Subject: tracked target carrier

Hello,

We are a small workshop that builds shooting-range equipment to order. Ranges ask us for a low, radio-controlled tracked vehicle that carries targets over rough ground where nobody may stand. We expect to build 40 a year, each for a single customer, and can't tie up money in tooling or stock. One should cost us no more than 12,000 euros to build.

It carries 50 kg on its deck. Our foam bodies stand on two upright 12 mm stakes, 1,450 mm apart on the centre line, and the wind puts up to 100 N on each, from any side. Our boards hang on two M8 bolts 45 mm apart. They are stood up or laid down by hand and put 30 N m on their mounting, fore and aft. From the firing line the vehicle should pass for a small armoured one.

It must reach 5 km/h, climb and park on 25 degrees, and run for an hour at full power. Our chargers are for 51.2 V, and we count on 3 kW of drive. The ground is soft, rutted and stony: stay below 12 kPa laden, and clear 80 mm stones between the tracks. One wheel may take a knock of 2,250 N. Rain and dust call for IP54.

Our trailer bed is 1,850 by 1,050 mm, and its winch takes 300 kg. The banks hide 850 mm, so no part of the vehicle itself may stand higher while it drives. It must be lashed down for the road, and towed when it is dead.

If the radio fails, the drive must be cut within half a second. We also need an emergency stop to ISO 13850, reached from outside and clear of the tracks. Ranges are far from us, so wear parts must be changed there with hand tools.

Regards

**Design reasoning**

**What the ground and the slope ask**

I start from a mass budget of 230 kg empty. Adding up the parts gives about 261 kg, an estimate to be confirmed on a scale, so I size the drive for 311 kg laden.

The sprocket has 8 teeth of 60 mm pitch, which puts the track's pull at a radius of 8 x 60 / 2π = 76.4 mm. On 25 degrees each track needs 311 x 9.81 x sin 25° x 0.0764 / 2 = 49 N m. Rolling drag of a tenth of the load on the ground adds 11, which makes 60 N m. Turning on the spot at a friction of 0.6 asks about 65 N m.

Five road wheels a side, 272 mm apart, give 1,088 mm of ground contact. On 150 mm tracks that is 3,051 N / (2 x 1,088 x 150 mm²) = 9.3 kPa. A 100 mm track on the same wheels, at the 300 kg limit plus load, would press with 15.8 kPa and fail.

**Two drives in a narrow tub**

The tub is 532 mm wide inside. A motor with its brake is 226 mm long. Two of them lying across, each with some 100 mm of inline gearbox, need about 650 mm. So the motors lie lengthwise and drive through right-angle gearboxes.

Each 1.5 kW motor gives 4.8 N m, and 4.8 x 15 x 0.9 = 65 N m at the sprocket, with 130 N m at peak. A ratio of 20:1 would stop at 4.6 km/h. One of 10:1 would give 43 N m and fail on the slope. At 15:1 the top speed is 213 rpm x 0.48 m = 6.1 km/h. The gearbox is rated at 150 N m. The 12 N m spring brake holds 180 N m at the sprocket.

A gearbox bolted rigidly to a welded tub would fight the shaft's bearings. Here the C45 shaft runs in two 6206 bearings in a turned aluminium housing, and the gearbox hangs on the shaft. A torque arm with a rubber bush takes 130 N m / 0.13 m = 1,000 N to a peg. The housing's spigot has 0.6 mm of play in its plate, so that hole needs no boring after welding.

At peak the two track runs load the sprocket with at most 2,800 N, 46 mm outside the outer bearing. That bends the 30 mm shaft with 129 N m, or 49 MPa.

**Taking the knock on one wheel**

Wheels fixed to the tub would pass every stone into the hull. Each road wheel therefore has a 10 mm S355 arm, a coil spring and 40 mm of lift. Rubber buffers end the lift and the droop. The end springs are stiffer, 61 against 29 N/mm, because they also bear the track's tension.

The wheel's middle lies 70 mm outboard of the spring, so 2,250 N tilts the arm with 157 N m. The boss is 68 mm long to spread this: its outer bush carries about 8 MPa. At the spring's notch the arm is about 45 mm high, and the twist puts about 120 MPa of shear on it. The axle sees 2,250 x 44 / 784 = 126 MPa at its shoulder.

An axle that stood 8 mm out of the arm's inner face, to be welded there, would hang 77 mm over the ground beside the track, 3 mm too low for the stones. So it ends flush, and its 3 mm bevel is filled with weld and ground level. The fillet on the arm's outer face, with a throat of 4 mm, takes the whole knock alone: 2,250 x 65 / 1,960 = 75 MPa, about a third of what such a weld may bear. The idler has the same axle, and its fillet sees 94 MPa at the 2,950 N worked out below.

Twin wheels straddle the track's guide horns. They are turned from cast nylon rod, as 400 road wheels, 160 rollers and 80 idlers a year would not repay three moulds. Nylon swells when it is wet, so knurled aluminium cups hold the bearings.

**Keeping the track on**

The idler sits on a square tube that slides in another. A spring inside pushes it forward with (222 - 130) x 9.8 = 900 N. In reverse at peak torque the track pulls with 130 / 0.0764 = 1,700 N on two runs about 60 degrees apart. That makes 2,950 N on the idler, and the slider then bears on the adjusting stud after 3 mm. The slider goes 50 mm forward to take up track and 40 mm back to let the horns over the idler.

**Steel where the load is**

The lower side plates carry arms, drives and towing eyes, and are 4 mm S355. The floor is 2 mm and the upper sides 1.5 mm S235. A 4 mm floor would add about 17 kg, nearly half of what is left under the winch's limit. Box-tube beams and rails back up the arms and springs.

**An armoured look from flat sheet**

Wedge nose, sloping shoulders, dummy vision blocks, a blind nose hatch and slotted skirts give the look. All are laser-cut sheet, mostly bent, which needs no tooling and lets a customer's change be made in the drawing. Bends stay straight and corners open. The hull's screw holes are marked from their nuts at a trial fit and drilled before painting, so weld distortion does no harm.

**Holding stakes and boards**

Two 20 mm square posts, 1,454 mm apart, take the stakes, and a hand screw clamps each. The 17 mm bores absorb the 4 mm of difference. Boards bolt to a flat bar that turns between acetal jaws on the middle lid. Friction alone would let a gust fold it, so an index plunger 50 mm from the pivot locks it upright. At 30 N m its pin carries 600 N.

**Power, cables and the stop chain**

At 3 kW of output and 80 % efficiency the vehicle draws 3.75 kW. The battery holds 51.2 x 105 = 5.4 kWh, and four fifths of that lasts 1.15 hours. It sits low in the middle, under a strap. The controllers stand on a bare aluminium shelf under the rear lid, which carries their heat away. Cables that run under the shelf pass through grommets in its lip, and none crosses a lid's hinge or enters the track bays.

Key, stop button and two watchdogs are in series with the contactor, the brake relay and the controllers' enable inputs. Any of them opens the circuit without software.

On the shoulder itself the stop button would be only about 520 mm up, 80 short of what ISO 13850 asks, and a mast would stand among the targets. So a short square tube on the right shoulder carries it, outboard of the lids and ahead of the target bracket, as boards are laid down toward the tail. The tube's top plate is painted yellow, the background that the standard asks for. The switch goes in from below, through a hole in the shoulder.

**Building and mending**

Weld and paint the tub, then fit drives, arms, tensioners, wheels and tracks while the sides are open. Battery and shelf follow from above, then upper hull, deck, nose, rack and skirts. Pivot pins screw in from outside, and once the track is off its guide horns no longer hold the wheels, which come off with one nut each. The battery lifts out through the middle hatch.

**Check against the brief**

- Volume and cost: not costed; parts and hours must be priced against the 12,000 euros before release. Sheet, stock tube, turned nylon and catalogue drives serve the aim.
- Payload of 50 kg: the lids are laid out for 500 N; their sag is to be tested.
- Stakes: spacing met. 100 N at the top of the taller post bends it with 16 N m, or 25 MPa; tall bodies, on which the wind acts higher up, are to be tested.
- Boards: met; two M8 holes 45 mm apart, and the lock holds 40 N m.
- Look: to be judged from the firing line.
- Speed: met, 6.1 km/h. Slope: met by calculation, 60 of the rated 65 N m to climb straight up, and 49 of 180 to park. That leaves the climb only 5 N m to spare, on an estimated mass and drag; both must be measured, and stronger motors chosen if it then asks for more than 65. Turning on the slope draws on the motors' peak, and the grip is to be tested.
- Full power for an hour: the battery lasts 1.15 hours by calculation; the heat in the closed hull is to be tested. 51.2 V and 3 kW: met.
- Ground pressure: met, 9.3 kPa. Clearance: met on hard ground, 97 mm at the drain plug at rest and about 3 mm less laden. Missed on soft ground, where the lugs sink in and leave 97 - 3 - 19 = 75 mm of the 80: the tub must stand at least 5 mm higher on its wheels. The road wheels' arms and axles hang lower, but end in line with the tracks' inner edges.
- Knock of 2,250 N: met by calculation in bushes (8 of some 140 MPa), arm (120 of 205 in shear), axle (126 of 345) and weld; the buffer's give is to be tested.
- IP54: to be tested.
- Trailer: met, 1,626 by 912 mm over screw heads. Winch: met at the estimated 261 kg.
- Height: met, 768 mm with the bar upright.
- Lashing and towing: four eyes, and brake releases under the middle hatch. Pulled in line with its plate, one eye bears the whole empty weight: 2,560 / (2 x 14 x 4) = 23 MPa of 355. How far a strap may pull it sideways must be worked out.
- Radio loss: the watchdogs trip at 0.2 s; the whole cut-off is to be tested.
- Emergency stop: met on place, height and colour. The button is outside and clear of the tracks, over a yellow plate. Its middle is 627 mm up, about 624 laden, and still 605 when the tracks' 19 mm lugs have sunk in, where ISO 13850 asks for 600. Whether wide foam bodies clear its stand has to be tried. That the stop circuit reaches PL c, the standard's minimum, isn't shown yet and needs its own calculation.
- Hand tools: met for wheels, pins, springs and tracks; pressed-in bushes and bearings are changed together with their arm or wheel.

Some weak spots stay open. The vehicle is 14 % over my mass budget and must be weighed. There are no dampers, so it will pitch on ruts; a drive with targets up must show whether the end arms need them. The idler stands 70 mm off its slider, which would jam if dry and must be greased at every tensioning. Each slider is welded up to suit its own side. The end springs' coils are only about 1.5 mm apart at full lift, an estimate to be tested.

design.py (build123d, millimetres) builds the pieces and their assembly, and ends with product, the parts list, where each made piece names the folder of its shop programs. Its other words: bodies: what moves as one, the first standing still; joins: how the copies of a body hold; joints: a tree, each at 0 in the pose drawn; stops: copies that meet at the end of a range; loops: pins that close a linkage; couples: gears, screws, belts and cables; rolls: how it runs on the floor; springs: their two ends; cables: drawn only; order: each copy with the way it comes from, and how far; show: about six seconds of the product at work; along: threaded on before the wire is fixed; carries: the load of its use; yearly: how many are made in a year; spec: the ratings, loads, sizes and flows of such a product; drives: what moves each axis; tools: tool points with their payload. Part 1 of 4:

FILE: design.py
"""Tracked unmanned target carrier. X runs to the tail, Y to the right side, Z up from the floor."""

import math

from build123d import *


LEFT, RIGHT = SIDES = (-1, 1)
UP, DOWN, FORE, AFT, TO_LEFT, TO_RIGHT = (0, 0, 1), (0, 0, -1), (-1, 0, 0), (1, 0, 0), (0, -1, 0), (0, 1, 0)
LOW = (Align.CENTER, Align.CENTER, Align.MIN)
HIGH = (Align.CENTER, Align.CENTER, Align.MAX)
LEAD_IN = 0.5  # chamfer on shaft ends and bore mouths
CLEAR = {3: 3.4, 4: 4.5, 5: 5.5, 6: 6.6, 8: 9, 10: 11, 16: 17.5}  # clearance holes
COARSE = {3: 0.5, 4: 0.7, 5: 0.8, 6: 1, 8: 1.25, 10: 1.5, 16: 2}  # thread pitches
CLINCH_HOLE = {4: 5.4, 5: 6.4, 6: 8.7}
RIVET_HOLE = 4.2
CENTRE_HOLE = (4, 3.5)  # 60 degrees, across and deep, for the tailstock
WELD_FIT = 0.2  # play of a round piece in the hole that it is welded into

# Rubber track 150 x 60 x 52
TRACK_Y, TRACK_W, TRACK_PITCH, TRACK_LINKS = 360, 150, 60, 52
BELT_T, LUG_H = 15, 19
CORD = 8.4  # steel cords, from the inner face
LUG_FOOT, LUG_TOP, LUG_SWEEP, LUG_PHASE = 32, 11, 40, 20
HORN_H, HORN_IN, HORN_OUT = 18, 10, 21  # guide horns
TOOTH_HOLE = (30, 18)
RAMP_R = 230  # the stiff rubber bellies out between the end wheels and the ground

# Wheels
DRIVE_X, DRIVE_Z = 636, 228
SPROCKET_TEETH, SPROCKET_R, SPROCKET_T = 8, 68, 15
MUD_HOLE, MUD_PCD = 20, 92
TOOTH_H, TOOTH_ROOT, TOOTH_TIP = 14, 27, 13
TOP_RUN = DRIVE_Z + SPROCKET_R
IDLER_X, IDLER_D = -624, 126
IDLER_Z = TOP_RUN - IDLER_D / 2
ROAD_D, ROAD_FIRST, ROAD_STEP, ROAD_COUNT = 110, -522, 272, 5
ROAD_Z = LUG_H + BELT_T + ROAD_D / 2
ROAD_X = [ROAD_FIRST + i * ROAD_STEP for i in range(ROAD_COUNT)]
ROLLER_D, ROLLER_X = 90, (-200, 220)
WHEEL_W, WHEEL_GAP, WHEEL_WAIST, ROLLER_WAIST, WHEEL_BORE = 92, 46, 56, 50, 27
WHEEL_BEARING = (20, 28.6, 47, 14)  # 6204: bore, over the inner ring, outside, width
WHEEL_TIGHT, WHEEL_FLOAT = 0.03, 0.2  # each bearing's grip in its cup, N7, and its end play, for the nylon's swell
CUP_D, CUP_L, CUP_BORE = 52, 18, 42
CUP_TIGHT = 0.2  # in the nylon; the knurl stands 0.5 over that, and 30 K of warmth with 0.5 % of swell take 0.36
BEARING_SPAN = 88  # over both bearings
BEARING_Y, WHEEL_LIP = TRACK_Y - BEARING_SPAN / 2, (WHEEL_W - BEARING_SPAN) / 2
AXLE_D, AXLE_ROOT, AXLE_THREAD, AXLE_TAIL = 25, 31, 16, 24  # the root ends flush with the arm, in line with the track's inner edge
SPACER_D, SPACER_BORE = 25, 21

# Tub
TUB_Y, BELLY, GUARD_Z = 270, 100, 418
TUB_T, PLATE_T, SIDE_T = 2, 4, 1.5  # floor, track frames, and the sides and guards above them
NOSE_X, TAIL_X = -748, 795
TUB_FRONT_TOP, CHIN_Z, STERN_Z = 440, 352, 282
KEEL_X = (-520, 725)  # flat of the floor
PLATE_Z, PLATE_X = (280, 300, 220), (520, 550, 700)  # the track frame's upper edge: along the rail, over the drive and at the stern
EYE_R, EYE_HOLE, EYE_Z = 26, 24, 165  # its ears, for towing and lashing
TUB_IN = TUB_Y - PLATE_T
DRAIN_X, DRAIN_HOLE = 660, 20
TUBE, TUBE_T, TUBE_R = 40, 2, 4  # box tube of beams and rails
BEAM_X, CROSS_X = (-440, 485), (-130, 220)
BEAM_Z = BELLY + TUB_T + TUBE / 2
RAIL_X, GUIDE_X = (-312, 555), (-555, -420)
RAIL_Y, RAIL_Z = TUB_Y + TUBE / 2, TOP_RUN - ROLLER_D / 2

# Suspension, sized for a knock of 2,250 N on one wheel
ARM_REACH, ARM_KNEE, ARM_R, ARM_T, LIFT = 110, 42, 24, 10, 40
ARM_BELLY = (88, -41)  # the arm's middle line dips under the spring's seat
ARM_DROP = BEAM_Z - ROAD_Z
ARM_L = math.hypot(ARM_REACH, ARM_DROP)
ARM_SWING = math.degrees(math.asin(ARM_DROP / ARM_L) + math.asin((LIFT - ARM_DROP) / ARM_L))
BOSS_D, BOSS_L = 34, 68  # it reaches out beside the wheel: the knock puts 8 MPa on the outer bush
BUSH_D, BUSH_OD, BUSH_L, BUSH_FLANGE, BUSH_T = 20, 23, 21.5, 30, 1.5
PIN_L, PIN_HEAD, PIN_THREAD, PIN_TAIL, PIN_NECK = 100, (30, 14), 16, 22, (13.2, 4.8)  # ISO 7379 shoulder screw
PIVOT_D, PIVOT_ROOT, PIVOT_COLLAR, PIVOT_RELIEF = 28, 46, (36, 4), (20.6, 4)  # its socket, with a relief for the reamer
PIVOT_WASHER, PIVOT_PLAY = (21, 37, 3), 0.2  # ISO 7089, and the arm's end play
PIVOT_CORD = 2  # an O-ring round each bush's flange is squeezed by a fifth, and keeps grease in and mud out
PIN_SINK = PIN_L - PIVOT_WASHER[2] - BOSS_L - 2 * BUSH_T - PIVOT_PLAY
STOP_X, STOP_Z, STOP_TIP = 12, 42, 12  # the finger that meets the rebound buffer
SPRING_AT, SPRING_DROP = 72, 12  # the spring's foot, from the pivot
SEAT_TILT, NOTCH_R = 15, 8  # the lower seat lies in a notch of the arm and leans toward the wheel, so that the spring stands straight when it is loaded most
SEAT_D, SEAT_T, SEAT_SPIGOT, SEAT_H = 36, 3, 22, 11
SPRING = (34, 5, 9, 133)  # outside, wire, coils, free length: 29 N/mm, 400 N as fitted on its leaning seat
END_SPRING = (36, 6.3, 10, 133)  # 61 N/mm, 850 N as fitted; the track's tension takes 570 N of it, and the empty vehicle the rest of all ten
SPRING_WIRE = "FDSiCr to EN 10270-2, 1800 MPa"  # oil-tempered; every coil spring is ground, shot-peened and preset
SPRING_Z = BEAM_Z - SPRING_DROP
SPRING_L = RAIL_Z - TUBE / 2 - SEAT_T - SPRING_Z
BUFFER_D, BUFFER_H, BUFFER_STUD, BUFFER_AT = 30, 20, 12, 115
BUFFER_GIVE = 6  # the bump buffer takes the knock over the last of the lift, before the spring's coils meet
BUFFER_Z = ROAD_Z + LIFT + ARM_R + BUFFER_H - BUFFER_GIVE
LUG_T = 8  # lugs and caps

# Track tensioner, sized for 2,950 N on the idler at the motor's peak. A spring in the hollow slider keeps 550 N in the track,
# and still 330 N when all five wheels are up and free 59 mm of it. In reverse the slider bears on the stud's tip.
# The guide is packed with water-resistant MoS2 grease, which is renewed whenever the track is tensioned.
SLIDER, SLIDER_T, SLIDER_R, SLIDER_LEAD, SLIDER_X = 35, 3, 6, 1, (-588, -420)
SLIDE = (-50, 40)  # forward it takes up 80 mm of track, back it lets the horns over the idler
HEAD_T, HEAD_R = 15, 28  # idler head
TENSION_SPRING, TENSION_L = (28, 4.2, 24, 222), 130  # 9.8 N/mm, 900 N as fitted
STUD_L, STUD_GAP, COLLAR = 285, 3, 28  # the stud is set so far short of the slider's cap
TENSION, TENSION_LUG_X = (-STUD_GAP, 85), -343  # forward the stud follows the slider as the track stretches, back it frees the spring
SLIDER_ROLL = 2  # the track turns the slider about so far, until its corners bear in the guide; the head is welded upright with it so
KEEP_X, KEEP_ROOM, KEEP_SLOT = -500, 8.5, 11  # a screw through the guide ends the slider's travel in a slot, whose sides stay clear of it
SLOT_X, SLOT_L = KEEP_X - sum(SLIDE) / 2, SLIDE[1] - SLIDE[0] + KEEP_ROOM

# Drive; along its axis, sizes count outward from the housing's seating face
GASKET_D, GASKET_T, REBATE = 116, 3, 2.4  # the flange seats on steel, and squeezes the gasket by a fifth
BONDED_SEAL = (10.7, 16, 1.5)  # under each screw's head
DRIVE_PLATE, DRIVE_PLATE_T, DRIVE_PCD, SPIGOT_PLAY = 140, 10, 100, 0.6
TIES = ((-490, RAIL_Z), (DRIVE_X + (DRIVE_PLATE + TUBE) / 2, DRIVE_Z))  # across the tub, behind the idlers and the drives
HOUSING_D, HOUSING_IN, HOUSING_OUT, FLANGE_D, FLANGE_T = 76, -11, 65, 128, 10
DRIVE_BEARING = (30, 40, 62, 16)  # 6206
DRIVE_BEARINGS_AT = (-4, 36)
DRIVE_CIRCLIP = (65, 2.15, 2)  # DIN 472 62
SEAL_OD, SEAL_W, SEAL_AT, LIP_D = 47, 7, 56, 38
GEARBOX_Y, GEARBOX_W, GEARBOX_HUB, GEARBOX_RISE, GEARBOX_NECK, RATIO = 187, 106, 112, 40, 107, 15  # it rides on the shaft
SHAFT_D, SHAFT_COLLAR, SHAFT_TAP = 25, 36, 24
SHAFT_STEP = GEARBOX_Y + GEARBOX_HUB / 2 - TUB_Y
HUB_AT, HUB_L, HUB_D, HUB_SHOULDER, HUB_WASHER_T = 67, 40, 50, 58, 6
KEY_W, KEY_H, KEY_T1, KEY_T2 = 8, 7, 4, 3.3  # DIN 6885
KEYS = ((GEARBOX_Y - TUB_Y, 50), (86.5, 32))  # middle and length, in the gearbox and in the hub
SHAFT_SEAT = DRIVE_BEARING[0] + 0.01  # k6
SHAFT_IN, SHAFT_END = SHAFT_STEP - GEARBOX_HUB + 1, HUB_AT + HUB_L - 1  # both ends stay inside their hubs, for the screws to draw them tight
SPROCKET_AT = TRACK_Y - SPROCKET_T / 2 - TUB_Y
TORQUE_L, TORQUE_DIP, TORQUE_R, TORQUE_T, TORQUE_RING = 130, 30, 24, 6, (66, 128)  # the arm that keeps the gearbox from turning
TORQUE_EYE = (-TORQUE_L * math.cos(math.radians(TORQUE_DIP)), -TORQUE_L * math.sin(math.radians(TORQUE_DIP)))
PEG_D, PEG_L, TORQUE_BUSH, BUSH_GRIP = 20, 34, (32, 18, 38, 8), 0.5  # its peg; its bush: outside, length, flange and its thickness; its grip on both
MOTOR_SQUARE, MOTOR_FLANGE, MOTOR_SPIGOT, MOTOR_PCD, MOTOR_SHAFT = 110, 12, 95, 130, 19  # 110 frame
MOTOR_L, BRAKE_L = 183, 43
RELEASE_AT, RELEASE_L, RELEASE_SWING = 22, 135, 12  # the brake's hand release, reached through the middle hatch
MOTOR_X, MOTOR_Z = DRIVE_X - GEARBOX_NECK, DRIVE_Z + GEARBOX_RISE

# Skirts
SKIRT_X, SKIRT_Z, SKIRT_BOLT_Z = -9, (59, 259), 158
SKIRT_Y = TRACK_Y + TRACK_W / 2 + 15  # the track rises behind it with the wheels
SKIRT_TOP, SKIRT_FOOT, SKIRT_R = 648, 517, (40, 45)  # half lengths to the sharp corners, and their radii
SKIRT_SLOT = (54, 6)
SKIRT_ROWS = ((216, (52, 168, 269, 362, 455, 549)), (102, (44, 126, 217, 309, 401, 494)))
STANDOFF_STEP, STANDOFF_HOLES = 438, (36, 63)
STANDOFF_T, STANDOFF_W, STANDOFF_EDGE, STANDOFF_BEND = 8, 38, 12, 12
STANDOFF_X = [SKIRT_X + i * STANDOFF_STEP for i in (-1, 0, 1)]
SKIRT_BOLTS = [way * x for way in (-1, 1) for x in (STANDOFF_HOLES[0], *(STANDOFF_STEP + h for h in STANDOFF_HOLES))]

# Upper hull; sizes are to the inner faces
HULL_T, TRIM_T = 2, 1.5  # sheet thicknesses
BAND_Y, BAND_Z, BAND_X = 428, (397, 480), (-441, 764)
LEDGE_Y, LEDGE_Z, LEDGE_W = 377, 524, 25
DECK_X = -320
DECK_Z = LEDGE_Z + 2 * HULL_T
NOSE_Y, NOSE_Z, CREASE_X, CREASE_Z, PEAK_X = 290, 446, -505, 506, -502
LAP, LIP, LIP_RIVET = 22, 14, 9  # the lips stop short of the nose's crease
CHEEK_RIVETS, SHOULDER_RIVETS = (-733, -630, -522), (-410, -338)
VENT, VENT_Z, VENT_X = (180, 16), 441, [157 + i * 445 for i in (-1, 0, 1)]
FILTER, FILTER_R = (200, 28, 10), 4
BAND_SCREW_Z, BAND_SCREWS = 404, [-425, *(-275 + i * 124.5 for i in range(8))]
DECK_SCREW_Y, DECK_SCREWS = 364, (-285, -148, 5, 166, 393, 549, 675)
DECK_WASHER = (5.3, 15, 1)  # ISO 7093, under every second screw
STERN_SCREW_X, STERN_SCREWS, FOOT_SCREWS = 782, (-300, 300), (-110, 110)
LAP_SCREWS = (-330, -165, 0, 165, 330)
HULL_SCREWS, BOW_SCREW_Z, TAIL_SCREW_Z = (-220, 0, 220), 430, 407
BLOCK_L, BLOCK_Y, BLOCK_Z, BLOCK_X = 130, 429, 516, [-243 + i * 308 for i in range(4)]
WINDOW, WINDOW_X, WINDOW_Y, WINDOW_Z = (54, 15), 31, 411, 498
COWL_H, COWL = 13, ((-426, 183), (CREASE_X, 234), (-562, 222), (-615, 192))  # nose hatch
RACK_X, RACK_KNEE, RACK_FOOT, RACK_Y = 873, 450, (839, 381), 376
RACK_SLOTS, RACK_SLOT_H = ((513, 861), (472, 861), (426, 847)), 19  # height and rear end of each
RACK_SLATS, RACK_SCREW_Z = (-270, -90, 90, 270), 508

# Hatches: front and rear edge of each lid, and the rivets along its frame
HATCHES = {"Middle": (-237, 341, [-215 + i * 133 for i in range(4)]), "Rear": (419, 764, [470 + i * 78 for i in range(4)])}
LID_Y, LID_Z, LID_H = 335, 550, 17
LID_OPEN = 92  # the gas springs end their stroke 4 degrees before the hinge would close on its rivets
FRAME_T, FRAME_SIDE, FRAME_FRONT, FRAME_REAR = 3, 14, 25, 4
OPENING = 24  # from the lid's edge
SEAL_W_H = (15, LID_Z - TRIM_T - DECK_Z - FRAME_T + 1)
FRAME_Z = DECK_Z + FRAME_T
HINGE_L, HINGE_LEAF, HINGE_T, HINGE_R, HINGE_ROLL, HINGE_HOLE = 660, 16, 1, 2.5, 30, 10.5
HINGE_Z = FRAME_Z + HINGE_R
HINGE_HOLES = [60 * i for i in range(-5, 6)]
KEEPER, KEEPER_X, KEEPER_Y = (20, 24, 10), 16, 240  # behind each lid two upright screws draw it down 9 mm, until its tabs seat
TAB_T, TAB_HOLE = 3, 7.5  # the hole is oversize, for the hinge's scatter
TONGUE_Y, TONGUE_L = 297, 70  # tongues of the deck carry the lid's stiffener and the gas springs
STRUT_L, STRUT_STROKE, STRUT_BODY, STRUT_END, STRUT_RISE = 245, 90, 120, 16, 9  # gas spring 6/15
STRUT_BORE, STRUT_GUIDE, STRUT_PISTON = 12, 8, 6
STRUT_AT, STRUT_DROP, STRUT_FOOT = 70, 25, 60  # its upper ball behind the hinge, and both balls under lid and deck
STRUT_SIDES = {"Middle": SIDES, "Rear": (RIGHT,)}  # they hold the heavy lid from 40 degrees up, and with 16 N m when it is open

# Posts and target bracket
POST, POST_T, POST_R = 20, 1.5, 2
FRONT_POST, REAR_POST = (-670, 626), (784, 650)  # x and top
POST_FOOT, WEEP, WEEP_Z, STIFFENER_L = (24, 250, 6), 3, 7, 612
KNOB_DROP, KNOB_STUD, KNOB_TRAVEL, NUT_M6 = 53, 30, 15, 5.2
UPRIGHT_X, UPRIGHT_Y, UPRIGHT_T, UPRIGHT_TOP, WEB_TOP = (122, 166), 21.5, 3, 677, 642
BAR_H, BAR_T, BAR_L, BAR_HOLES, JAW_L = 42, 6, 176, (131, 176), 76
PIVOT_X, PIVOT_Z = UPRIGHT_X[0] + UPRIGHT_T + BAR_H / 2, LID_Z + BAR_H / 2  # the arm stops on the lid and on the upright's web
JAW_T, SLEEVE = 15, (8.4, 20, 5)  # the nut presses the sleeve through the far cheek onto the jaws
DISC_SPRING = (8.2, 16, 0.9, 1.05)  # DIN 2093 A; two in series are each pressed 0.2 to this height, and keep 790 N on the jaws
BAR_Y = UPRIGHT_T - UPRIGHT_Y + JAW_T
PLUNGER_AT, PLUNGER_HOLE = 50, 8.5  # the pin that locks the raised arm, over the pivot: 800 N on it hold 40 N m
PLUNGER_D, PLUNGER_PITCH, PLUNGER_THREAD, PLUNGER_PIN, PLUNGER_TRAVEL = 16, 1.5, 26, 8, 8
PLUNGER_HEX, PLUNGER_KNOB, PLUNGER_NUT = (19, 8), (31, 29), 8  # the nut is an ISO 4035

# Electrics
BATTERY, BATTERY_X, BATTERY_POLE = (340, 275, 220), 45, (145, 95)
TRAY_Y, TRAY_H, TRAY_WINDOW, PAD_T, STRAP_W, STRAP_SCREW_Y = 180, 30, 200, 3, 60, 163
STRAP_PAD, STRAP_PAD_Y, STRAP_GAP = (25, 6), 115, 4  # sponge under the strap, squeezed by a third
TRAY_Z = BEAM_Z + TUBE / 2
BATTERY_Z = TRAY_Z + HULL_T + PAD_T
STRAP_Z = BATTERY_Z + BATTERY[2] + STRAP_GAP
FUSE_Y, FUSE_FEET = -30, [(-50, 0), (50, 0)]  # the main fuse stands on the strap, next to the plus pole
SHELF_X, SHELF_Y, SHELF_T, SHELF_LIPS = (430, 735), 300, 3, (80, 24)
GROMMET_HOLE, GROMMET_Z, GROMMETS = 20, 368, (-200, -88, 60, 200)  # the front lip carries the cables that run under the shelf
SHELF_SCREWS = [(x, s * 285) for x in (455, 710) for s in SIDES]
SHELF_Z = GUARD_Z + SIDE_T + SHELF_T
FOOT_T = 4  # mounting feet of the units on the shelf
UNITS = {  # places on the shelf, and screw holes from each unit's middle
    "Controller": ([(590, s * 205) for s in SIDES], [(a * 92, b * 45) for a in SIDES for b in SIDES]),
    "Branch fuse": ([(665, -110)], [(-32, 0), (32, 0)]),
    "Contactor": ([(537, -110)], [(-38, 0), (38, 0)]),
    "Resistor": ([(490, -52)], [(-40, 0), (40, 0)]),
    "Brake relay": ([(665, -62)], [(-40, 0), (40, 0)]),
    "Converter": ([(470, 57)], [(0, -38), (0, 38)]),
    "Control box": ([(640, 45)], [(a * 55, b * 68) for a in SIDES for b in SIDES]),
}
POWER_POSTS = {name: (-68, 22 * k) for k, name in enumerate(("plus", "minus", "U", "V", "W"), -2)}  # on each controller
SIGNAL_SOCKETS = {"command": (72, -18), "Hall": (72, 18)}
BOX, BOX_T, BOX_LID, BOSS_H = (160, 120, 60), 3, 6, 8
BOX_X, BOX_Y = UNITS["Control box"][0][0]
BOX_SCREWS = [(a * 73, b * 53) for a in SIDES for b in SIDES]
GLAND_Z, GLANDS = 40, [(-1, -36), (-1, -12), (-1, 12), (1, -36), (1, -12), (1, 12), (1, 36)]  # end wall and y
BOARD, BOARD_AT, BOARD_HOLES = (100, 76, 1.6), (0, -12), [(a * 45, b * 33) for a in SIDES for b in SIDES]
PLUG_X, PLUG_STEP, RECEIVER_PLUG = 37, 21, (0, 30)  # three sockets along each end of the board and one at its side
BOARD_Z = SHELF_Z + BOX_T + BOSS_H
RECEIVER, RECEIVER_AT = (46, 24, 14), (20, 42)
PANEL_Z, PANEL_HOLE = 340, 22.3  # tail switches
PANEL_BODY = {"Isolator": (58, 33), "Stop": (36, 33), "Key": (36, 33), "Socket": (32, 22)}  # across and deep
NECK_L, NECK_BORE, STEM_D, WELL, TERMINAL_L = 12, 14.3, 14, 10, 14
PANEL = {"Isolator": -100, "Socket": 125}
SHOULDER_PANEL, SWITCH_Z = {"Key": 235}, 500  # between the right shoulder's blocks
STAND_AT, STAND, STAND_PLATE, STAND_WELL = (-89, 402.5, 602), 45, (80, 50), 38  # the stop button's stand, there too: top, tube, yellow plate, and the hole below for the switch
AERIAL_X, AERIAL_L, AERIAL_HOLE = 220, 75, 6.5  # upright on the deck's right margin, on an M6 stud


# ---------------------------------------------------------------- places and sheet-metal features

def at(point, z=UP, x=None):
    """A place with its z axis along z; unless given, its x axis points aft, or up where z runs lengthwise."""
    z = Vector(z).normalized()
    return Location(Plane(origin=point, x_dir=x or (UP if abs(z.X) > 0.99 else Vector(AFT) - z * z.X), z_dir=z))


def outward(side, x, y, z):
    """A place on that side of the vehicle, its z axis pointing away from the middle."""
    return at((x, side * y, z), (0, side, 0))


def inward(side, x, y, z):
    return at((x, side * y, z), (0, -side, 0))


def across(side, x, y, z, thickness, way=1):
    """The place of a plate drawn in side view, from y outward; way = -1 turns it end for end."""
    return at((x, side * (y + thickness / 2) + way * thickness / 2, z), (0, -way, 0), (way, 0, 0))


def along(places, *steps):
    """The places, each moved along its own z axis by each of the steps."""
    return [place * Pos(0, 0, step) for place in places for step in steps]


def circle_of(diameter, count=4, start=45):
    return [(diameter / 2 * math.cos(a), diameter / 2 * math.sin(a)) for a in (math.radians(start + 360 * i / count) for i in range(count))]


def both(half):
    """A facet from its right half."""
    return [*half, *((x, -y, z) for x, y, z in reversed(half))]


def normal_of(facet):
    return sum((a.cross(b) for a, b in zip(facet, facet[1:] + facet[:1])), Vector()).normalized()


def flange(a, b, way, height, inset=0):
    """A rectangular flange on the edge from a to b, which ends short of the corners by inset."""
    a, b, way = Vector(a), Vector(b), Vector(way).normalized() * height
    step = (b - a).normalized() * inset
    return [a + step, b - step, b - step + way, a + step + way]


def folded(t, side, *facets, inside=None):
    """Sheet of thickness t laid on the facets, on that side of the first one. Each further facet begins with the
    edge by which it hangs on an earlier one; the bend there has that inside radius, or one of t."""
    inside = inside or t
    facets = [[Vector(p) for p in facet] for facet in facets]
    if normal_of(facets[0]).dot(Vector(side)) < 0:
        facets[0].reverse()
    setbacks, bends = [[0] * len(facet) for facet in facets], []
    for child, facet in enumerate(facets[1:], 1):
        parent, edge, along = next((k, i, (q - p).normalized()) for k, f in enumerate(facets[:child]) for i, (p, q) in enumerate(zip(f, f[1:] + f[:1]))
                                   if all((v - p).cross((q - p).normalized()).length < 1e-4 for v in facet[:2]))
        if (facet[1] - facet[0]).dot(along) > 0:
            facet[:] = facet[1::-1] + facet[:1:-1]
        n, m = normal_of(facets[parent]), normal_of(facet)
        radius = inside + t if n.cross(m).dot(along) < 0 else -inside
        setbacks[parent][edge] = setbacks[child][0] = abs(radius) * math.tan(math.radians(n.get_angle(m)) / 2)
        bends.append((parent, edge, child, along, n, m, radius))
    flats = []
    for facet, back in zip(facets, setbacks):
        ways = [(q - p).normalized() for p, q in zip(facet, facet[1:] + facet[:1])]
        flats.append([p + (ways[i] * back[i - 1] - ways[i - 1] * back[i]) / ways[i - 1].cross(ways[i]).dot(normal_of(facet)) for i, p in enumerate(facet)])
    with BuildPart() as sheet:
        extrude(Face(Wire.make_polygon(flats[0])), t, dir=normal_of(flats[0]))
        for parent, edge, child, along, n, m, radius in bends:
            p, q = flats[parent][edge], flats[parent][(edge + 1) % len(flats[parent])]
            a = p + along * max(0, (flats[child][1] - p).dot(along))
            b = q + along * min(0, (flats[child][0] - q).dot(along))
            revolve(Face(Wire.make_polygon([a, b, b + n * t, a + n * t])), Axis(a + n * radius, n.cross(m)), n.get_angle(m))
            extrude(Face(Wire.make_polygon(flats[child])), t, dir=m)
    return sheet.part


def holes(places, diameter, depth=6):
    """Holes along the z axis of each place, depth to each side of it."""
    with Locations(*places):
        Cylinder(diameter / 2, 2 * depth, mode=Mode.SUBTRACT)


def section(*corners):
    """Half section of a turned piece from (diameter, z) or (diameter, z, chamfer) corners."""
    points = []
    for before, corner, after in zip(corners[-1:] + corners[:-1], corners, corners[1:] + corners[:1]):
        here = Vector(corner[0] / 2, 0, corner[1])
        points += [here + (Vector(c[0] / 2, 0, c[1]) - here).normalized() * corner[2] for c in (before, after)] if len(corner) > 2 else [here]
    return Face(Wire.make_polygon(points))


def box_section(size=TUBE, wall=TUBE_T, radius=TUBE_R, plane=Plane.YZ):
    with BuildSketch(plane) as sketch:
        RectangleRounded(size, size, radius)
        RectangleRounded(size - 2 * wall, size - 2 * wall, radius - wall, mode=Mode.SUBTRACT)
    return sketch.sketch


def left_hand(piece):
    with BuildPart() as left:
        add(piece)
        mirror(about=Plane.XZ, mode=Mode.REPLACE)
    return left.part


# ---------------------------------------------------------------- the hull's facets

SHOULDER_RUN = (BAND_Y - LEDGE_Y) / (LEDGE_Z - BAND_Z[1])
CHEEK_RUN = (BAND_Y - NOSE_Y) / (BAND_X[0] - NOSE_X)
SHOULDER_OUT, CHEEK_OUT = Vector(0, 1, SHOULDER_RUN).normalized(), Vector(-CHEEK_RUN, 1, 0).normalized()


def shoulder_y(z, out=0):
    return BAND_Y - (z - BAND_Z[1]) * SHOULDER_RUN + out / SHOULDER_OUT.Y


def shoulder_z(y, out=0):
    return BAND_Z[1] + (shoulder_y(BAND_Z[1], out) - y) / SHOULDER_RUN


def cheek_y(x, out=0):
    return BAND_Y + (x - BAND_X[0]) * CHEEK_RUN + out / CHEEK_OUT.Y


def nose_rise(x):
    return (DECK_Z - CREASE_Z) / (DECK_X - CREASE_X) if x > CREASE_X else (CREASE_Z - NOSE_Z) / (CREASE_X - NOSE_X)


def nose_z(x):
    """Underside of the nose plate."""
    return CREASE_Z + (x - CREASE_X) * nose_rise(x)


def on_shoulder(x):
    return Vector(x, shoulder_y(nose_z(x), HULL_T), nose_z(x))


def on_cheek(x):
    return Vector(x, cheek_y(x, HULL_T), nose_z(x))


SHOULDER_LIP = (on_shoulder(CREASE_X) - on_shoulder(DECK_X)).cross(SHOULDER_OUT).normalized()
CHEEK_LIP = (on_cheek(NOSE_X) - on_cheek(CREASE_X)).cross(CHEEK_OUT).normalized()
PEAK = (PEAK_X, cheek_y(PEAK_X), shoulder_z(cheek_y(PEAK_X)))  # where cheek, shoulder and nose meet


def lip_rivets(side, xs):
    """Places of rivets on the outer face of the nose plate's lips."""
    spots = [(on_shoulder(x), SHOULDER_LIP, SHOULDER_OUT) if x > CREASE_X else (on_cheek(x), CHEEK_LIP, CHEEK_OUT) for x in xs]
    flip = lambda v: (v.X, side * v.Y, v.Z)
    return [at(flip(edge + down * LIP_RIVET + out * HULL_T), flip(out)) for edge, down, out in spots]


# ---------------------------------------------------------------- tub

TUB_LINE = [(NOSE_X, CHIN_Z), (KEEL_X[0], BELLY), (KEEL_X[1], BELLY), (TAIL_X, STERN_Z)]
PLATE_SEAM = [(KEEL_X[0] + (NOSE_X - KEEL_X[0]) * (PLATE_Z[0] - BELLY) / (CHIN_Z - BELLY), PLATE_Z[0]), (PLATE_X[0], PLATE_Z[0]), *((x, PLATE_Z[1]) for x in PLATE_X[1:]),
              (KEEL_X[1] + (TAIL_X - KEEL_X[1]) * (PLATE_Z[2] - BELLY) / (STERN_Z - BELLY), PLATE_Z[2])]
STATIONS = [(ROAD_X[i] - way * ARM_REACH, way) for i, way in enumerate((-1, 1, 1, 1, 1))]  # pivot, and the way to its wheel
BOW_PLACES = [at((NOSE_X, y, BOW_SCREW_Z), FORE) for y in HULL_SCREWS]
TAIL_PLACES = [at((TAIL_X, y, TAIL_SCREW_Z), AFT) for y in HULL_SCREWS]


def make_tub_floor():
    line = [(NOSE_X, TUB_FRONT_TOP), *TUB_LINE, (TAIL_X, GUARD_Z)]
    facet = lambda a, b: [(line[a][0], TUB_IN, line[a][1]), (line[a][0], -TUB_IN, line[a][1]), (line[b][0], -TUB_IN, line[b][1]), (line[b][0], TUB_IN, line[b][1])]
    with BuildPart() as floor:
        add(folded(TUB_T, UP, facet(2, 3), facet(2, 1), facet(1, 0), facet(3, 4), facet(4, 5)))
        holes(BOW_PLACES + TAIL_PLACES, CLINCH_HOLE[5])
        holes([at((TAIL_X, y, PANEL_Z), AFT) for y in PANEL.values()], PANEL_HOLE)
        holes([at((DRAIN_X, 0, BELLY))], DRAIN_HOLE)
    return floor.part


def side_outline(*corners):
    """Part of the tub's side."""
    with BuildSketch() as outline:
        Polygon(*corners, align=None)
        fillet(outline.vertices().filter_by(lambda v: (round(v.X), round(v.Y)) in TUB_LINE), 2 * TUB_T)
    return outline.sketch


def make_tub_side():
    with BuildPart() as side:
        extrude(side_outline((NOSE_X, GUARD_Z), TUB_LINE[0], *PLATE_SEAM, TUB_LINE[3], (TAIL_X, GUARD_Z)), SIDE_T, dir=UP)
    return side.part


def make_track_frame():
    with BuildPart() as frame:
        with BuildSketch():
            add(side_outline(*TUB_LINE[1:3], *reversed(PLATE_SEAM)))
            for a, b in (map(Vector, TUB_LINE[:2]), map(Vector, TUB_LINE[2:])):  # an ear on the bow and one on the stern
                root = a + (b - a) * (EYE_Z - a.Y) / (b.Y - a.Y)
                eye = root + (b - a).cross(Vector(UP)).normalized() * EYE_R
                SlotCenterPoint(root, eye, 2 * EYE_R)
                with Locations(eye):
                    Circle(EYE_HOLE / 2, mode=Mode.SUBTRACT)
            with Locations(*[(x, BEAM_Z) for x, _ in STATIONS]):
                Circle((PIVOT_D + WELD_FIT) / 2, mode=Mode.SUBTRACT)
            with Locations((DRIVE_X, DRIVE_Z)):
                Circle(HOUSING_D / 2 + 1, mode=Mode.SUBTRACT)
                with Locations(*circle_of(DRIVE_PCD)):
                    Circle(CLEAR[10] / 2, mode=Mode.SUBTRACT)
        extrude(amount=PLATE_T)
    return frame.part


def make_right_guard():
    top, gap = GUARD_Z + SIDE_T, 0.1  # for the seam sealer; the upper hull is tacked together on its own tub, and so nests on it
    front, rear = (BAND_X[0] + gap, BAND_Y, top), (BAND_X[1] - gap, BAND_Y, top)
    with BuildPart() as guard:
        add(folded(SIDE_T, DOWN, [(NOSE_X + gap, TUB_IN, top), (TAIL_X - gap, TUB_IN, top), (TAIL_X - gap, LEDGE_Y - 1, top), rear, front, (NOSE_X + gap, NOSE_Y, top)],
                   flange(front, rear, DOWN, top - BAND_Z[0], 4)))
        holes([outward(RIGHT, x, BAND_Y, BAND_SCREW_Z) for x in BAND_SCREWS], CLINCH_HOLE[4])
        holes([at((x, y, top)) for x, y in SHELF_SCREWS if y > 0], CLINCH_HOLE[5])
    return guard.part


def make_left_guard():
    return left_hand(make_right_guard())


def make_beam():
    with BuildPart() as beam:
        extrude(box_section(plane=Plane.YZ.offset(BEAM_X[0])), BEAM_X[1] - BEAM_X[0])
        holes([outward(RIGHT, x, 0, 0) for x, _ in STATIONS], PIVOT_D, TUBE)
    return beam.part


def make_cross_member():
    with BuildPart() as member:
        extrude(box_section(), TUB_IN - TUBE, both=True)
    return member.part


def make_tie():
    with BuildPart() as tie:
        extrude(box_section(), TUB_IN, both=True)
    return tie.part


def make_rail():
    with BuildPart() as rail:
        extrude(box_section(plane=Plane.YZ.offset(RAIL_X[0])), RAIL_X[1] - RAIL_X[0])
        holes([outward(RIGHT, x, 0, 0) for x in ROLLER_X], AXLE_D, TUBE)
    return rail.part


def make_guide():
    with BuildPart() as guide:
        extrude(box_section(plane=Plane.YZ.offset(GUIDE_X[0])), GUIDE_X[1] - GUIDE_X[0])
        holes([at((KEEP_X, 0, TUBE / 2))], CLEAR[8])
    return guide.part


def make_drive_plate():
    """Drawn in side view, with an ear for the torque arm's peg."""
    with BuildPart() as plate:
        with BuildSketch():
            RectangleRounded(DRIVE_PLATE, DRIVE_PLATE, (DRIVE_PLATE - TUBE) / 2)
            SlotCenterPoint(Vector(TORQUE_EYE) / 2, TORQUE_EYE, 2 * TORQUE_R)
            Circle((HOUSING_D + SPIGOT_PLAY) / 2, mode=Mode.SUBTRACT)
            with Locations(*circle_of(DRIVE_PCD)):  # M10 for the housing
                Circle(10 / 2, mode=Mode.SUBTRACT)
            with Locations(TORQUE_EYE):
                Circle((PEG_D + WELD_FIT) / 2, mode=Mode.SUBTRACT)
        extrude(amount=DRIVE_PLATE_T)
    return plate.part


def lug(width, hole):
    """A lug that stands on the tub's side at -y, with its hole in line with the rail."""
    with BuildPart() as piece:
        with BuildSketch() as outline:
            with Locations((0, -TUBE / 2)):
                Rectangle(width, (TUBE + width) / 2, align=(Align.CENTER, Align.MIN))
            fillet(outline.vertices().group_by(Axis.Y)[-1], 8)
            Circle(hole / 2, mode=Mode.SUBTRACT)
        extrude(amount=LUG_T)
    return piece.part


def make_buffer_lug():
    return lug(BUFFER_D, 8)


def make_tension_lug():
    return lug(TUBE, CLEAR[16])


def make_pivot_socket():
    """The pin's shoulder goes into its bore, H7, so that the thread only holds it in."""
    (collar, face), (wide, long), root = PIVOT_COLLAR, PIVOT_RELIEF, PIVOT_D - WELD_FIT
    floor = face - PIN_SINK
    with BuildPart() as socket:
        revolve(section((PIN_THREAD, -PIVOT_ROOT), (root, -PIVOT_ROOT, 1), (root, 0), (collar, 0), (collar, face, LEAD_IN), (BUSH_D, face, LEAD_IN), (BUSH_D, floor + long),
                        (wide, floor + long), (wide, floor), (PIN_THREAD, floor)))
    return socket.part


def make_torque_peg():
    with BuildPart() as peg:
        revolve(section((0, 0), (PEG_D, 0), (PEG_D, PEG_L, 2), (0, PEG_L)))
    return peg.part


def make_spring_seat():
    with BuildPart() as seat:
        revolve(section((0, 0), (SEAT_D, 0), (SEAT_D, SEAT_T), (SEAT_SPIGOT, SEAT_T), (SEAT_SPIGOT, SEAT_T + 2), (SEAT_SPIGOT - 6, SEAT_H), (0, SEAT_H)))
    return seat.part


# ---------------------------------------------------------------- running gear

def make_arm():
    line = [Vector(point) for point in ((0, 0), (ARM_KNEE, -ARM_DROP), ARM_BELLY, (ARM_REACH, -ARM_DROP))]
    with BuildPart() as arm:
        with BuildSketch() as outline:
            for start, end in zip(line, line[1:]):
                SlotCenterPoint((start + end) / 2, end, 2 * ARM_R)
            with Locations(Pos(SPRING_AT, -SPRING_DROP) * Rot(0, 0, -SEAT_TILT) * Pos(0, -SEAT_T)):  # the spring's seat stands in this notch
                RectangleRounded(SEAT_D + 2 * NOTCH_R, ARM_R, NOTCH_R, align=(Align.CENTER, Align.MIN), mode=Mode.SUBTRACT)
            top = STOP_Z + BUFFER_D / 2
            Polygon((STOP_X, 0), (STOP_X, top), (STOP_X - STOP_TIP, top), (-BOSS_D / 2, 0), align=None)  # finger, which leans away as the wheel lifts
            fillet(outline.vertices().group_by(Axis.Y)[-1], 3)
            Circle((BOSS_D + WELD_FIT) / 2, mode=Mode.SUBTRACT)
            with Locations((ARM_REACH, -ARM_DROP)):
                Circle(AXLE_D / 2, mode=Mode.SUBTRACT)
        extrude(amount=ARM_T)
    return arm.part


def make_arm_boss():
    with BuildPart() as boss:  # bore H7, for the bushes
        revolve(section((BUSH_OD, 0, 1), (BOSS_D, 0, 0.3), (BOSS_D, BOSS_L, 0.3), (BUSH_OD, BOSS_L, 1)))
    return boss.part


def stub_axle(root, bevel=1):
    """The shoulder for the inner bearing lies at z = 0."""
    seat, neck, end = WHEEL_BEARING[0] - 0.01, BEARING_SPAN - 1, BEARING_SPAN + AXLE_TAIL  # g6: the load stands still on the inner rings
    with BuildPart() as axle:
        revolve(section((0, -root), (AXLE_D - WELD_FIT, -root, bevel), (AXLE_D - WELD_FIT, 0), (seat, 0), (seat, neck, LEAD_IN), (AXLE_THREAD, neck), (AXLE_THREAD, end, 1.5),
                        (CENTRE_HOLE[0], end), (0, end - CENTRE_HOLE[1])))
    return axle.part


def make_wheel_axle():
    """The weld in its bevel is ground flush; a fillet with a 4 mm throat on the outer side takes the load."""
    return stub_axle(AXLE_ROOT, 3)


def make_roller_axle():
    return stub_axle(BEARING_Y - TUB_Y)


def twin_wheel(diameter, waist):
    """Two rims that straddle the track's horns, with a bearing cup pressed into each."""
    seat, rim = CUP_D - CUP_TIGHT, (WHEEL_W - WHEEL_GAP) / 2
    half = [(WHEEL_BORE, CUP_L), (seat, CUP_L), (seat, 0, LEAD_IN), (diameter, 0, 2), (diameter, rim), (waist, rim)]
    with BuildPart() as wheel:
        revolve(section(*half, *((d, WHEEL_W - z, *edge) for d, z, *edge in reversed(half))))
    return wheel.part


def make_road_wheel():
    return twin_wheel(ROAD_D, WHEEL_WAIST)


def make_top_roller():
    return twin_wheel(ROLLER_D, ROLLER_WAIST)


def make_idler():
    return twin_wheel(IDLER_D, WHEEL_WAIST)


def make_bearing_cup():
    """A metal seat for a 6204, keyed into the nylon by a straight knurl. The axle holds the bearings, and they the cups and the wheel between them."""
    seat, shoulder = WHEEL_BEARING[2] - WHEEL_TIGHT, CUP_L - WHEEL_LIP - WHEEL_BEARING[3] - WHEEL_FLOAT
    with BuildPart() as cup:
        revolve(section((CUP_BORE, 0), (CUP_D, 0, 1), (CUP_D, CUP_L, 0.3), (seat, CUP_L, LEAD_IN), (seat, shoulder), (CUP_BORE, shoulder)))
    return cup.part


def make_bearing_spacer():
    length = BEARING_SPAN - 2 * WHEEL_BEARING[3]
    with BuildPart() as spacer:
        revolve(section((SPACER_BORE, 0, 0.3), (SPACER_D, 0, 0.3), (SPACER_D, length, 0.3), (SPACER_BORE, length, 0.3)))
    return spacer.part


def arm_spring(outside, wire):
    with BuildPart() as spring:  # it is ground square and bows onto its leaning seat; drawn straight, less what the seat's high side presses in
        add(make_ring(outside - 2 * wire, outside, SPRING_L))
        split(bisect_by=Plane.XY.rotated((0, SEAT_TILT, 0)))
    return spring.part


def make_spring():
    return arm_spring(*SPRING[:2])


def make_end_spring():
    return arm_spring(*END_SPRING[:2])


def make_tension_spring():
    outside, wire, *_ = TENSION_SPRING
    return make_ring(outside - 2 * wire, outside, TENSION_L)


def make_slider():
    with BuildPart() as slider:
        extrude(box_section(SLIDER, SLIDER_T, SLIDER_R, Plane.YZ.offset(SLIDER_X[0])), SLIDER_X[1] - SLIDER_X[0])
        chamfer(slider.faces().sort_by(Axis.X)[-1].outer_wire().edges(), SLIDER_LEAD)  # this end runs in the guide
        with BuildSketch():
            with Locations((SLOT_X, 0)):
                SlotOverall(SLOT_L, KEEP_SLOT)
        extrude(amount=SLIDER, mode=Mode.SUBTRACT)
    return slider.part


def make_slider_cap():
    with BuildPart() as cap:
        with BuildSketch():
            RectangleRounded(SLIDER, SLIDER, SLIDER_R)
        extrude(amount=LUG_T)
    return cap.part


def make_tension_collar():
    """The spring's seat on the stud. It is square, so that the slider keeps the stud from turning."""
    with BuildPart() as collar:
        with BuildSketch():
            RectangleRounded(COLLAR, COLLAR, SLIDER_R)
            Circle(16 / 2, mode=Mode.SUBTRACT)
        extrude(amount=HEAD_T)
    return collar.part


def make_idler_head():
    rise, back = RAIL_Z - IDLER_Z + SLIDER / 2, SLIDER_X[0] - LUG_T - IDLER_X
    with BuildPart() as head:
        with BuildSketch() as outline:
            Polygon((back, rise), (0, rise), (-HEAD_R, HEAD_R / 2), (-HEAD_R, -HEAD_R), (back, -HEAD_R), align=None)
            fillet(outline.vertices().filter_by(lambda v: v.X < 1 or v.Y < 0), 14)
            Circle(AXLE_D / 2, mode=Mode.SUBTRACT)
        extrude(amount=HEAD_T)
    return head.part


def make_skirt_standoff():
    """Springs come out under its arm, and road wheels under its bar."""
    half, foot, bar = STANDOFF_W / 2, TUB_Y + TUBE + STANDOFF_T, STANDOFF_HOLES[1] + STANDOFF_EDGE
    top, low = RAIL_Z - TUBE / 2 + STANDOFF_T, SKIRT_BOLT_Z - STANDOFF_EDGE
    leg = [(half, top), (half, low + 2 * STANDOFF_EDGE + 6), (bar, low + 2 * STANDOFF_EDGE), (bar, low)]
    with BuildPart() as standoff:
        add(folded(STANDOFF_T, DOWN, [(-half, foot, top), (half, foot, top), (half, SKIRT_Y, top), (-half, SKIRT_Y, top)],
                   flange((-half, foot, top), (half, foot, top), UP, TUBE - STANDOFF_T),
                   [(-half, SKIRT_Y, top), *((x, SKIRT_Y, z) for x, z in leg), *((-x, SKIRT_Y, z) for x, z in leg[:0:-1])], inside=STANDOFF_BEND))
        holes([outward(RIGHT, way * x, SKIRT_Y, SKIRT_BOLT_Z) for way in SIDES for x in STANDOFF_HOLES], 8, STANDOFF_T)
    return standoff.part


def make_skirt():
    with BuildPart() as skirt:
        with BuildSketch() as outline:
            Polygon((-SKIRT_FOOT, SKIRT_Z[0]), (SKIRT_FOOT, SKIRT_Z[0]), (SKIRT_TOP, SKIRT_Z[1]), (-SKIRT_TOP, SKIRT_Z[1]), align=None)
            feet, tops = outline.vertices().group_by(Axis.Y)
            fillet(tops, SKIRT_R[0])
            fillet(outline.vertices().group_by(Axis.Y)[0], SKIRT_R[1])
            for way in SIDES:
                with Locations(*[(way * x, z) for z, row in SKIRT_ROWS for x in row]):
                    SlotOverall(*SKIRT_SLOT, rotation=way * 45, mode=Mode.SUBTRACT)
            with Locations(*[(x, SKIRT_BOLT_Z) for x in SKIRT_BOLTS]):
                Circle(CLEAR[8] / 2, mode=Mode.SUBTRACT)
        extrude(amount=TRIM_T)
    return skirt.part


def ramp(first, second):
    """The arc of radius RAMP_R that holds two wheels (centre, radius), and the bearings at which it leaves them."""
    (a, ra), (b, rb) = first, second
    ra, rb, d = RAMP_R - ra, RAMP_R - rb, b - a
    along = (ra ** 2 - rb ** 2 + d.length ** 2) / (2 * d.length)
    centre = a + d.normalized() * along + Vector(-d.Y, d.X).normalized() * math.sqrt(ra ** 2 - along ** 2)
    return centre, *(math.degrees(math.atan2((p - centre).Y, (p - centre).X)) % 360 for p in (a, b))


def track_line(height):
    """The loop at that height over the track's inner face: forward from the top of the sprocket, in side view."""
    drive, idler = (Vector(DRIVE_X, DRIVE_Z), SPROCKET_R), (Vector(IDLER_X, IDLER_Z), IDLER_D / 2)
    first, last = (Vector(ROAD_X[0], ROAD_Z), ROAD_D / 2), (Vector(ROAD_X[-1], ROAD_Z), ROAD_D / 2)
    (front, a, b), (rear, c, d) = ramp(idler, first), ramp(last, drive)
    arc = lambda centre, radius, start, end: Edge.make_three_point_arc(*(centre + Vector(radius + height, 0).rotate(Axis.Z, v) for v in (start, start + (end - start) % 360 / 2, end)))
    bow, stern = [arc(*idler, 90, a), arc(front, RAMP_R, a, b), arc(*first, b, 270)], [arc(*last, 270, c), arc(rear, RAMP_R, c, d), arc(*drive, d, 90)]
    return [Edge.make_line(stern[-1] @ 1, bow[0] @ 0), *bow, Edge.make_line(bow[-1] @ 1, stern[0] @ 0), *stern]


def make_track():
    """Drawn in side view, its width along z."""
    cords = track_line(CORD)
    loop = sum(edge.length for edge in cords)
    pitch, half = loop / TRACK_LINKS, TRACK_W / 2

    def spot(s, height, z):
        s %= loop
        for edge in cords:
            if s <= edge.length:
                way = edge % (s / edge.length)
                return edge @ (s / edge.length) + Vector(way.Y, -way.X) * (height - CORD) + Vector(0, 0, z)
            s -= edge.length

    def rib(s, foot, top, z_foot, z_top, root, crest):
        """A tapered section along the track, from the height root to the height crest."""
        middle, way = spot(s, 0, 0), (spot(s + 0.01, CORD, 0) - spot(s, CORD, 0)).normalized()
        out = Vector(way.Y, -way.X)
        return Wire.make_polygon([middle + way * u + out * h + Vector(0, 0, z) for u, h, z in
                                  ((-foot / 2, root, z_foot), (foot / 2, root, z_foot), (top / 2, crest, z_top), (-top / 2, crest, z_top))])

    lugs, horns, windows = [], [], []
    for link in range(TRACK_LINKS):
        for side, stagger in ((1, 0), (-1, 0.5)):
            s = (link + stagger) * pitch + LUG_PHASE
            lugs.append(Solid.make_loft([rib(s - sweep, LUG_FOOT, LUG_TOP, side * z_foot, side * z_top, BELT_T - 5, BELT_T + LUG_H) for sweep, z_foot, z_top in
                                         ((0, half - 0.5, half - 5), (7, 48, 48), (LUG_SWEEP, HORN_IN, HORN_IN + 2))], ruled=True))
            horns.append(Solid.make_loft([rib((link + 0.5) * pitch, 26, 10, side * z_foot, side * z_top, 4, -HORN_H) for z_foot, z_top in
                                          ((HORN_IN, HORN_IN + 2), (HORN_OUT, HORN_OUT - 3))], ruled=True))
        length, width = TOOTH_HOLE
        windows.append(Solid.make_loft([rib(link * pitch, length, length, z, z, -4, BELT_T + 2) for z in (-width / 2, width / 2)], ruled=True))
    with BuildPart() as track:
        extrude(Face(Wire(track_line(BELT_T)), [Wire(track_line(0))]), half, both=True)
        add(windows, mode=Mode.SUBTRACT)
        add(lugs + horns)
    return track.part

# ---------------------------------------------------------------- drive

def make_housing():
    _, _, bore, width = DRIVE_BEARING
    clip, floor, lip = DRIVE_BEARINGS_AT[0], DRIVE_BEARINGS_AT[1] + width, SEAL_AT + SEAL_W
    groove, slot, _ = DRIVE_CIRCLIP
    with BuildPart() as housing:  # bore H7 for two 6206, H8 for the seal
        revolve(section((bore, HOUSING_IN, 1), (HOUSING_D - 0.04, HOUSING_IN, 1), (HOUSING_D - 0.04, 0), (GASKET_D, 0), (GASKET_D, REBATE), (FLANGE_D, REBATE, LEAD_IN),
                        (FLANGE_D, FLANGE_T, 1), (HOUSING_D, FLANGE_T), (HOUSING_D, HOUSING_OUT, 2), (LIP_D, HOUSING_OUT), (LIP_D, lip), (SEAL_OD, lip), (SEAL_OD, floor, 1),
                        (bore, floor), (bore, clip), (groove, clip), (groove, clip - slot), (bore, clip - slot)))
        holes([at((*p, 0)) for p in circle_of(DRIVE_PCD)], CLEAR[10], 2 * FLANGE_T)
    return housing.part


def make_housing_spacer():
    outside, length = DRIVE_BEARING[2] - 0.2, DRIVE_BEARINGS_AT[1] - DRIVE_BEARINGS_AT[0] - DRIVE_BEARING[3]
    with BuildPart() as spacer:  # between the outer rings
        revolve(section((55, 0, 0.3), (outside, 0, LEAD_IN), (outside, length, LEAD_IN), (55, length, 0.3)))
    return spacer.part


def make_housing_gasket():
    return make_ring(GASKET_D, FLANGE_D, GASKET_T)


def make_drive_shaft():
    seat, d, collar = SHAFT_SEAT, SHAFT_D - 0.02, (DRIVE_BEARINGS_AT[0] + DRIVE_BEARING[3], DRIVE_BEARINGS_AT[1])
    tapped = lambda end, way: [(10, end), (10, end + way * SHAFT_TAP), (8.5, end + way * SHAFT_TAP), (8.5, end + way * (SHAFT_TAP + 5)), (0, end + way * (SHAFT_TAP + 7.5))]
    with BuildPart() as shaft:
        revolve(section(*reversed(tapped(SHAFT_IN, 1)), (d, SHAFT_IN, 1), (d, SHAFT_STEP), (seat, SHAFT_STEP, LEAD_IN), (seat, collar[0]), (SHAFT_COLLAR, collar[0]),
                        (SHAFT_COLLAR, collar[1]), (seat, collar[1]), (seat, HUB_AT, LEAD_IN), (d, HUB_AT), (d, SHAFT_END, 1), *tapped(SHAFT_END, -1)))
        with BuildSketch(Plane.YZ.offset(SHAFT_D / 2 - KEY_T1)):
            for middle, length in KEYS:
                with Locations((0, middle)):
                    SlotOverall(length, KEY_W, rotation=90)
        extrude(amount=KEY_H, mode=Mode.SUBTRACT)
    return shaft.part


def make_sprocket_hub():
    step = SPROCKET_AT - HUB_AT
    with BuildPart() as hub:  # bore H7
        revolve(section((SHAFT_D, 0, LEAD_IN), (HUB_SHOULDER, 0, 1), (HUB_SHOULDER, step), (HUB_D, step), (HUB_D, HUB_L, 1), (SHAFT_D, HUB_L, LEAD_IN)))
        Box(SHAFT_D / 2 + KEY_T2, KEY_W, HUB_L, align=(Align.MIN, Align.CENTER, Align.MIN), mode=Mode.SUBTRACT)
    return hub.part


def make_hub_washer():
    return make_ring(CLEAR[10], HUB_D - 10, HUB_WASHER_T)


def make_sprocket():
    with BuildPart() as sprocket:
        with BuildSketch() as outline:
            Circle(SPROCKET_R)
            with PolarLocations(0, SPROCKET_TEETH):
                Polygon((SPROCKET_R - 3, -TOOTH_ROOT / 2), (SPROCKET_R + TOOTH_H, -TOOTH_TIP / 2), (SPROCKET_R + TOOTH_H, TOOTH_TIP / 2), (SPROCKET_R - 3, TOOTH_ROOT / 2), align=None)
            fillet(outline.vertices(), 3)
            Circle((HUB_D + WELD_FIT) / 2, mode=Mode.SUBTRACT)
            with PolarLocations(MUD_PCD / 2, SPROCKET_TEETH):
                Circle(MUD_HOLE / 2, mode=Mode.SUBTRACT)
        extrude(amount=SPROCKET_T)
    return sprocket.part


def make_torque_arm():
    """Drawn in side view. The gearbox follows the shaft, and only its torque goes through this arm to the tub."""
    with BuildPart() as arm:
        with BuildSketch():
            Circle(TORQUE_RING[1] / 2)
            SlotCenterPoint(Vector(TORQUE_EYE) / 2, TORQUE_EYE, 2 * TORQUE_R)
            Circle(TORQUE_RING[0] / 2, mode=Mode.SUBTRACT)
            with Locations(*circle_of(DRIVE_PCD)):
                Circle(CLEAR[10] / 2, mode=Mode.SUBTRACT)
            with Locations(TORQUE_EYE):
                Circle(TORQUE_BUSH[0] / 2, mode=Mode.SUBTRACT)
        extrude(amount=TORQUE_T)
    return arm.part


def make_gearbox_case():
    """Output axis along y through the origin; the input points forward, GEARBOX_RISE higher."""
    neck = at((-GEARBOX_NECK, 0, GEARBOX_RISE), AFT)
    with BuildPart() as case:
        with BuildSketch(Plane.XZ):
            with Locations((0, 8)):
                RectangleRounded(136, 152, 18)
        extrude(amount=GEARBOX_W / 2 - 8, both=True)
        Cylinder(63, GEARBOX_W, rotation=(90, 0, 0))
        with Locations((0, 0, 84)):  # cooling ribs
            with GridLocations(0, 14, 1, 6):
                Box(96, 4, 12)
        with BuildSketch(neck):
            RectangleRounded(MOTOR_SQUARE, MOTOR_SQUARE, 8)
        extrude(amount=16)
        with Locations(neck):
            Cylinder(38, 50, align=LOW)
            Cylinder(MOTOR_SPIGOT / 2, 4, align=LOW, mode=Mode.SUBTRACT)
            Cylinder(15.1, 95, align=LOW, mode=Mode.SUBTRACT)
            with Locations((0, 0, 28)):  # the pinion's bearings
                Cylinder(26.1, 24.1, mode=Mode.SUBTRACT)
            with Locations(*circle_of(MOTOR_PCD)):
                Cylinder(4, 16, align=LOW, mode=Mode.SUBTRACT)
        Cylinder(56, 58, rotation=(90, 0, 0), mode=Mode.SUBTRACT)  # oil room
        Cylinder(20.05, GEARBOX_W, rotation=(90, 0, 0), mode=Mode.SUBTRACT)
        holes([outward(side, x, GEARBOX_W / 2, z) for side in SIDES for x, z in circle_of(DRIVE_PCD)], 10, 21)
    return case.part


def make_gearbox_output():
    with BuildPart() as output:
        Cylinder(20, GEARBOX_HUB, rotation=(90, 0, 0))
        with Locations((0, 20.9, 0)):  # crown wheel
            Cylinder(54, 16, rotation=(90, 0, 0))
        with Locations((0, -25.9, 0)):
            Cylinder(25, 6, rotation=(90, 0, 0))
        Cylinder(SHAFT_D / 2, GEARBOX_HUB, rotation=(90, 0, 0), mode=Mode.SUBTRACT)
        Box(SHAFT_D / 2 + KEY_T2, GEARBOX_HUB, KEY_W, align=(Align.MIN, Align.CENTER, Align.CENTER), mode=Mode.SUBTRACT)
    return output.part


def make_gearbox_input():
    """Along z from the motor's face."""
    with BuildPart() as pinion:
        revolve(section((MOTOR_SHAFT, 5, LEAD_IN), (30, 5), (30, 16), (52, 16), (52, 40), (30, 40), (30, 60), (24, 60), (24, 92, 2), (0, 92), (0, 43), (MOTOR_SHAFT, 43)))
        Box(12.3, 6, 43, align=(Align.MIN, Align.CENTER, Align.MIN), mode=Mode.SUBTRACT)
    return pinion.part


def make_motor_stator():
    """The flange's face lies on z = 0, the shaft points to +z and the terminal box to +x."""
    with BuildPart() as stator:
        with BuildSketch():
            RectangleRounded(MOTOR_SQUARE, MOTOR_SQUARE, 8)
            with Locations(*circle_of(MOTOR_PCD)):
                Circle(CLEAR[8] / 2, mode=Mode.SUBTRACT)
        extrude(amount=-MOTOR_FLANGE)
        Cylinder(MOTOR_SPIGOT / 2 - 0.02, 3.5, align=LOW)
        Cylinder(51, MOTOR_L, align=HIGH)
        with Locations((0, 0, -90)):
            with PolarLocations(52, 16, start_angle=11.25):
                Box(6, 4, 120)
        with Locations((62, 0, -145)):
            Box(32, 64, 56)
        with Locations((0, 0, -20)):
            Cylinder(28.5, MOTOR_L - 40, align=HIGH, mode=Mode.SUBTRACT)
        Cylinder(10.05, 3 * MOTOR_L, mode=Mode.SUBTRACT)
    return stator.part


def make_motor_rotor():
    with BuildPart() as rotor:
        revolve(section((0, 40), (MOTOR_SHAFT - 0.02, 40, 1), (MOTOR_SHAFT - 0.02, 4), (20, 4), (20, -20.2), (56, -20.2), (56, 20.2 - MOTOR_L), (20, 20.2 - MOTOR_L),
                        (20, -MOTOR_L), (14, -MOTOR_L), (14, -MOTOR_L - 24), (0, -MOTOR_L - 24)))
        with BuildSketch(Plane.YZ):  # its key, 6 x 6
            with Locations((0, 22)):
                SlotOverall(28, 6, rotation=90)
        extrude(amount=12)
    return rotor.part


def make_brake_coil():
    with BuildPart() as coil:
        revolve(section((84, 0), (103, 0), (103, -BRAKE_L, 3), (0, -BRAKE_L), (0, -26), (34, -26), (34, -7.4), (84, -7.4)))
        holes([outward(side, 0, 51.5, -RELEASE_AT) for side in SIDES], 8.1)
    return coil.part


def make_brake_lever():
    """A yoke over the brake, on two pins along y; it latches when it is pushed over."""
    with BuildPart() as lever:
        with BuildSketch():
            Circle(58)
            Circle(55, mode=Mode.SUBTRACT)
            split(bisect_by=Plane.YZ.offset(-8))
        extrude(amount=6, both=True)
        with Locations(*[outward(side, 0, 46, 0) for side in SIDES]):
            Cylinder(4, 11, align=LOW)
        with Locations(at((RELEASE_L, 0, 0), FORE)):
            Cylinder(4, RELEASE_L - 56, align=LOW)
            Sphere(10)
    return lever.part


def make_brake_disc():
    with BuildPart() as disc:
        revolve(section((14, -0.2), (80, -0.2), (80, -7.2), (30, -7.2), (30, -20), (14, -20)))
    return disc.part


# ---------------------------------------------------------------- upper hull

SWITCH = {name: at((TAIL_X, y, PANEL_Z), AFT) for name, y in PANEL.items()}
SWITCH |= {name: at((x, shoulder_y(SWITCH_Z, HULL_T), SWITCH_Z), SHOULDER_OUT) for name, x in SHOULDER_PANEL.items()}
SWITCH["Stop"] = at(STAND_AT)
AERIAL_PLACE = at((AERIAL_X, DECK_SCREW_Y, DECK_Z))
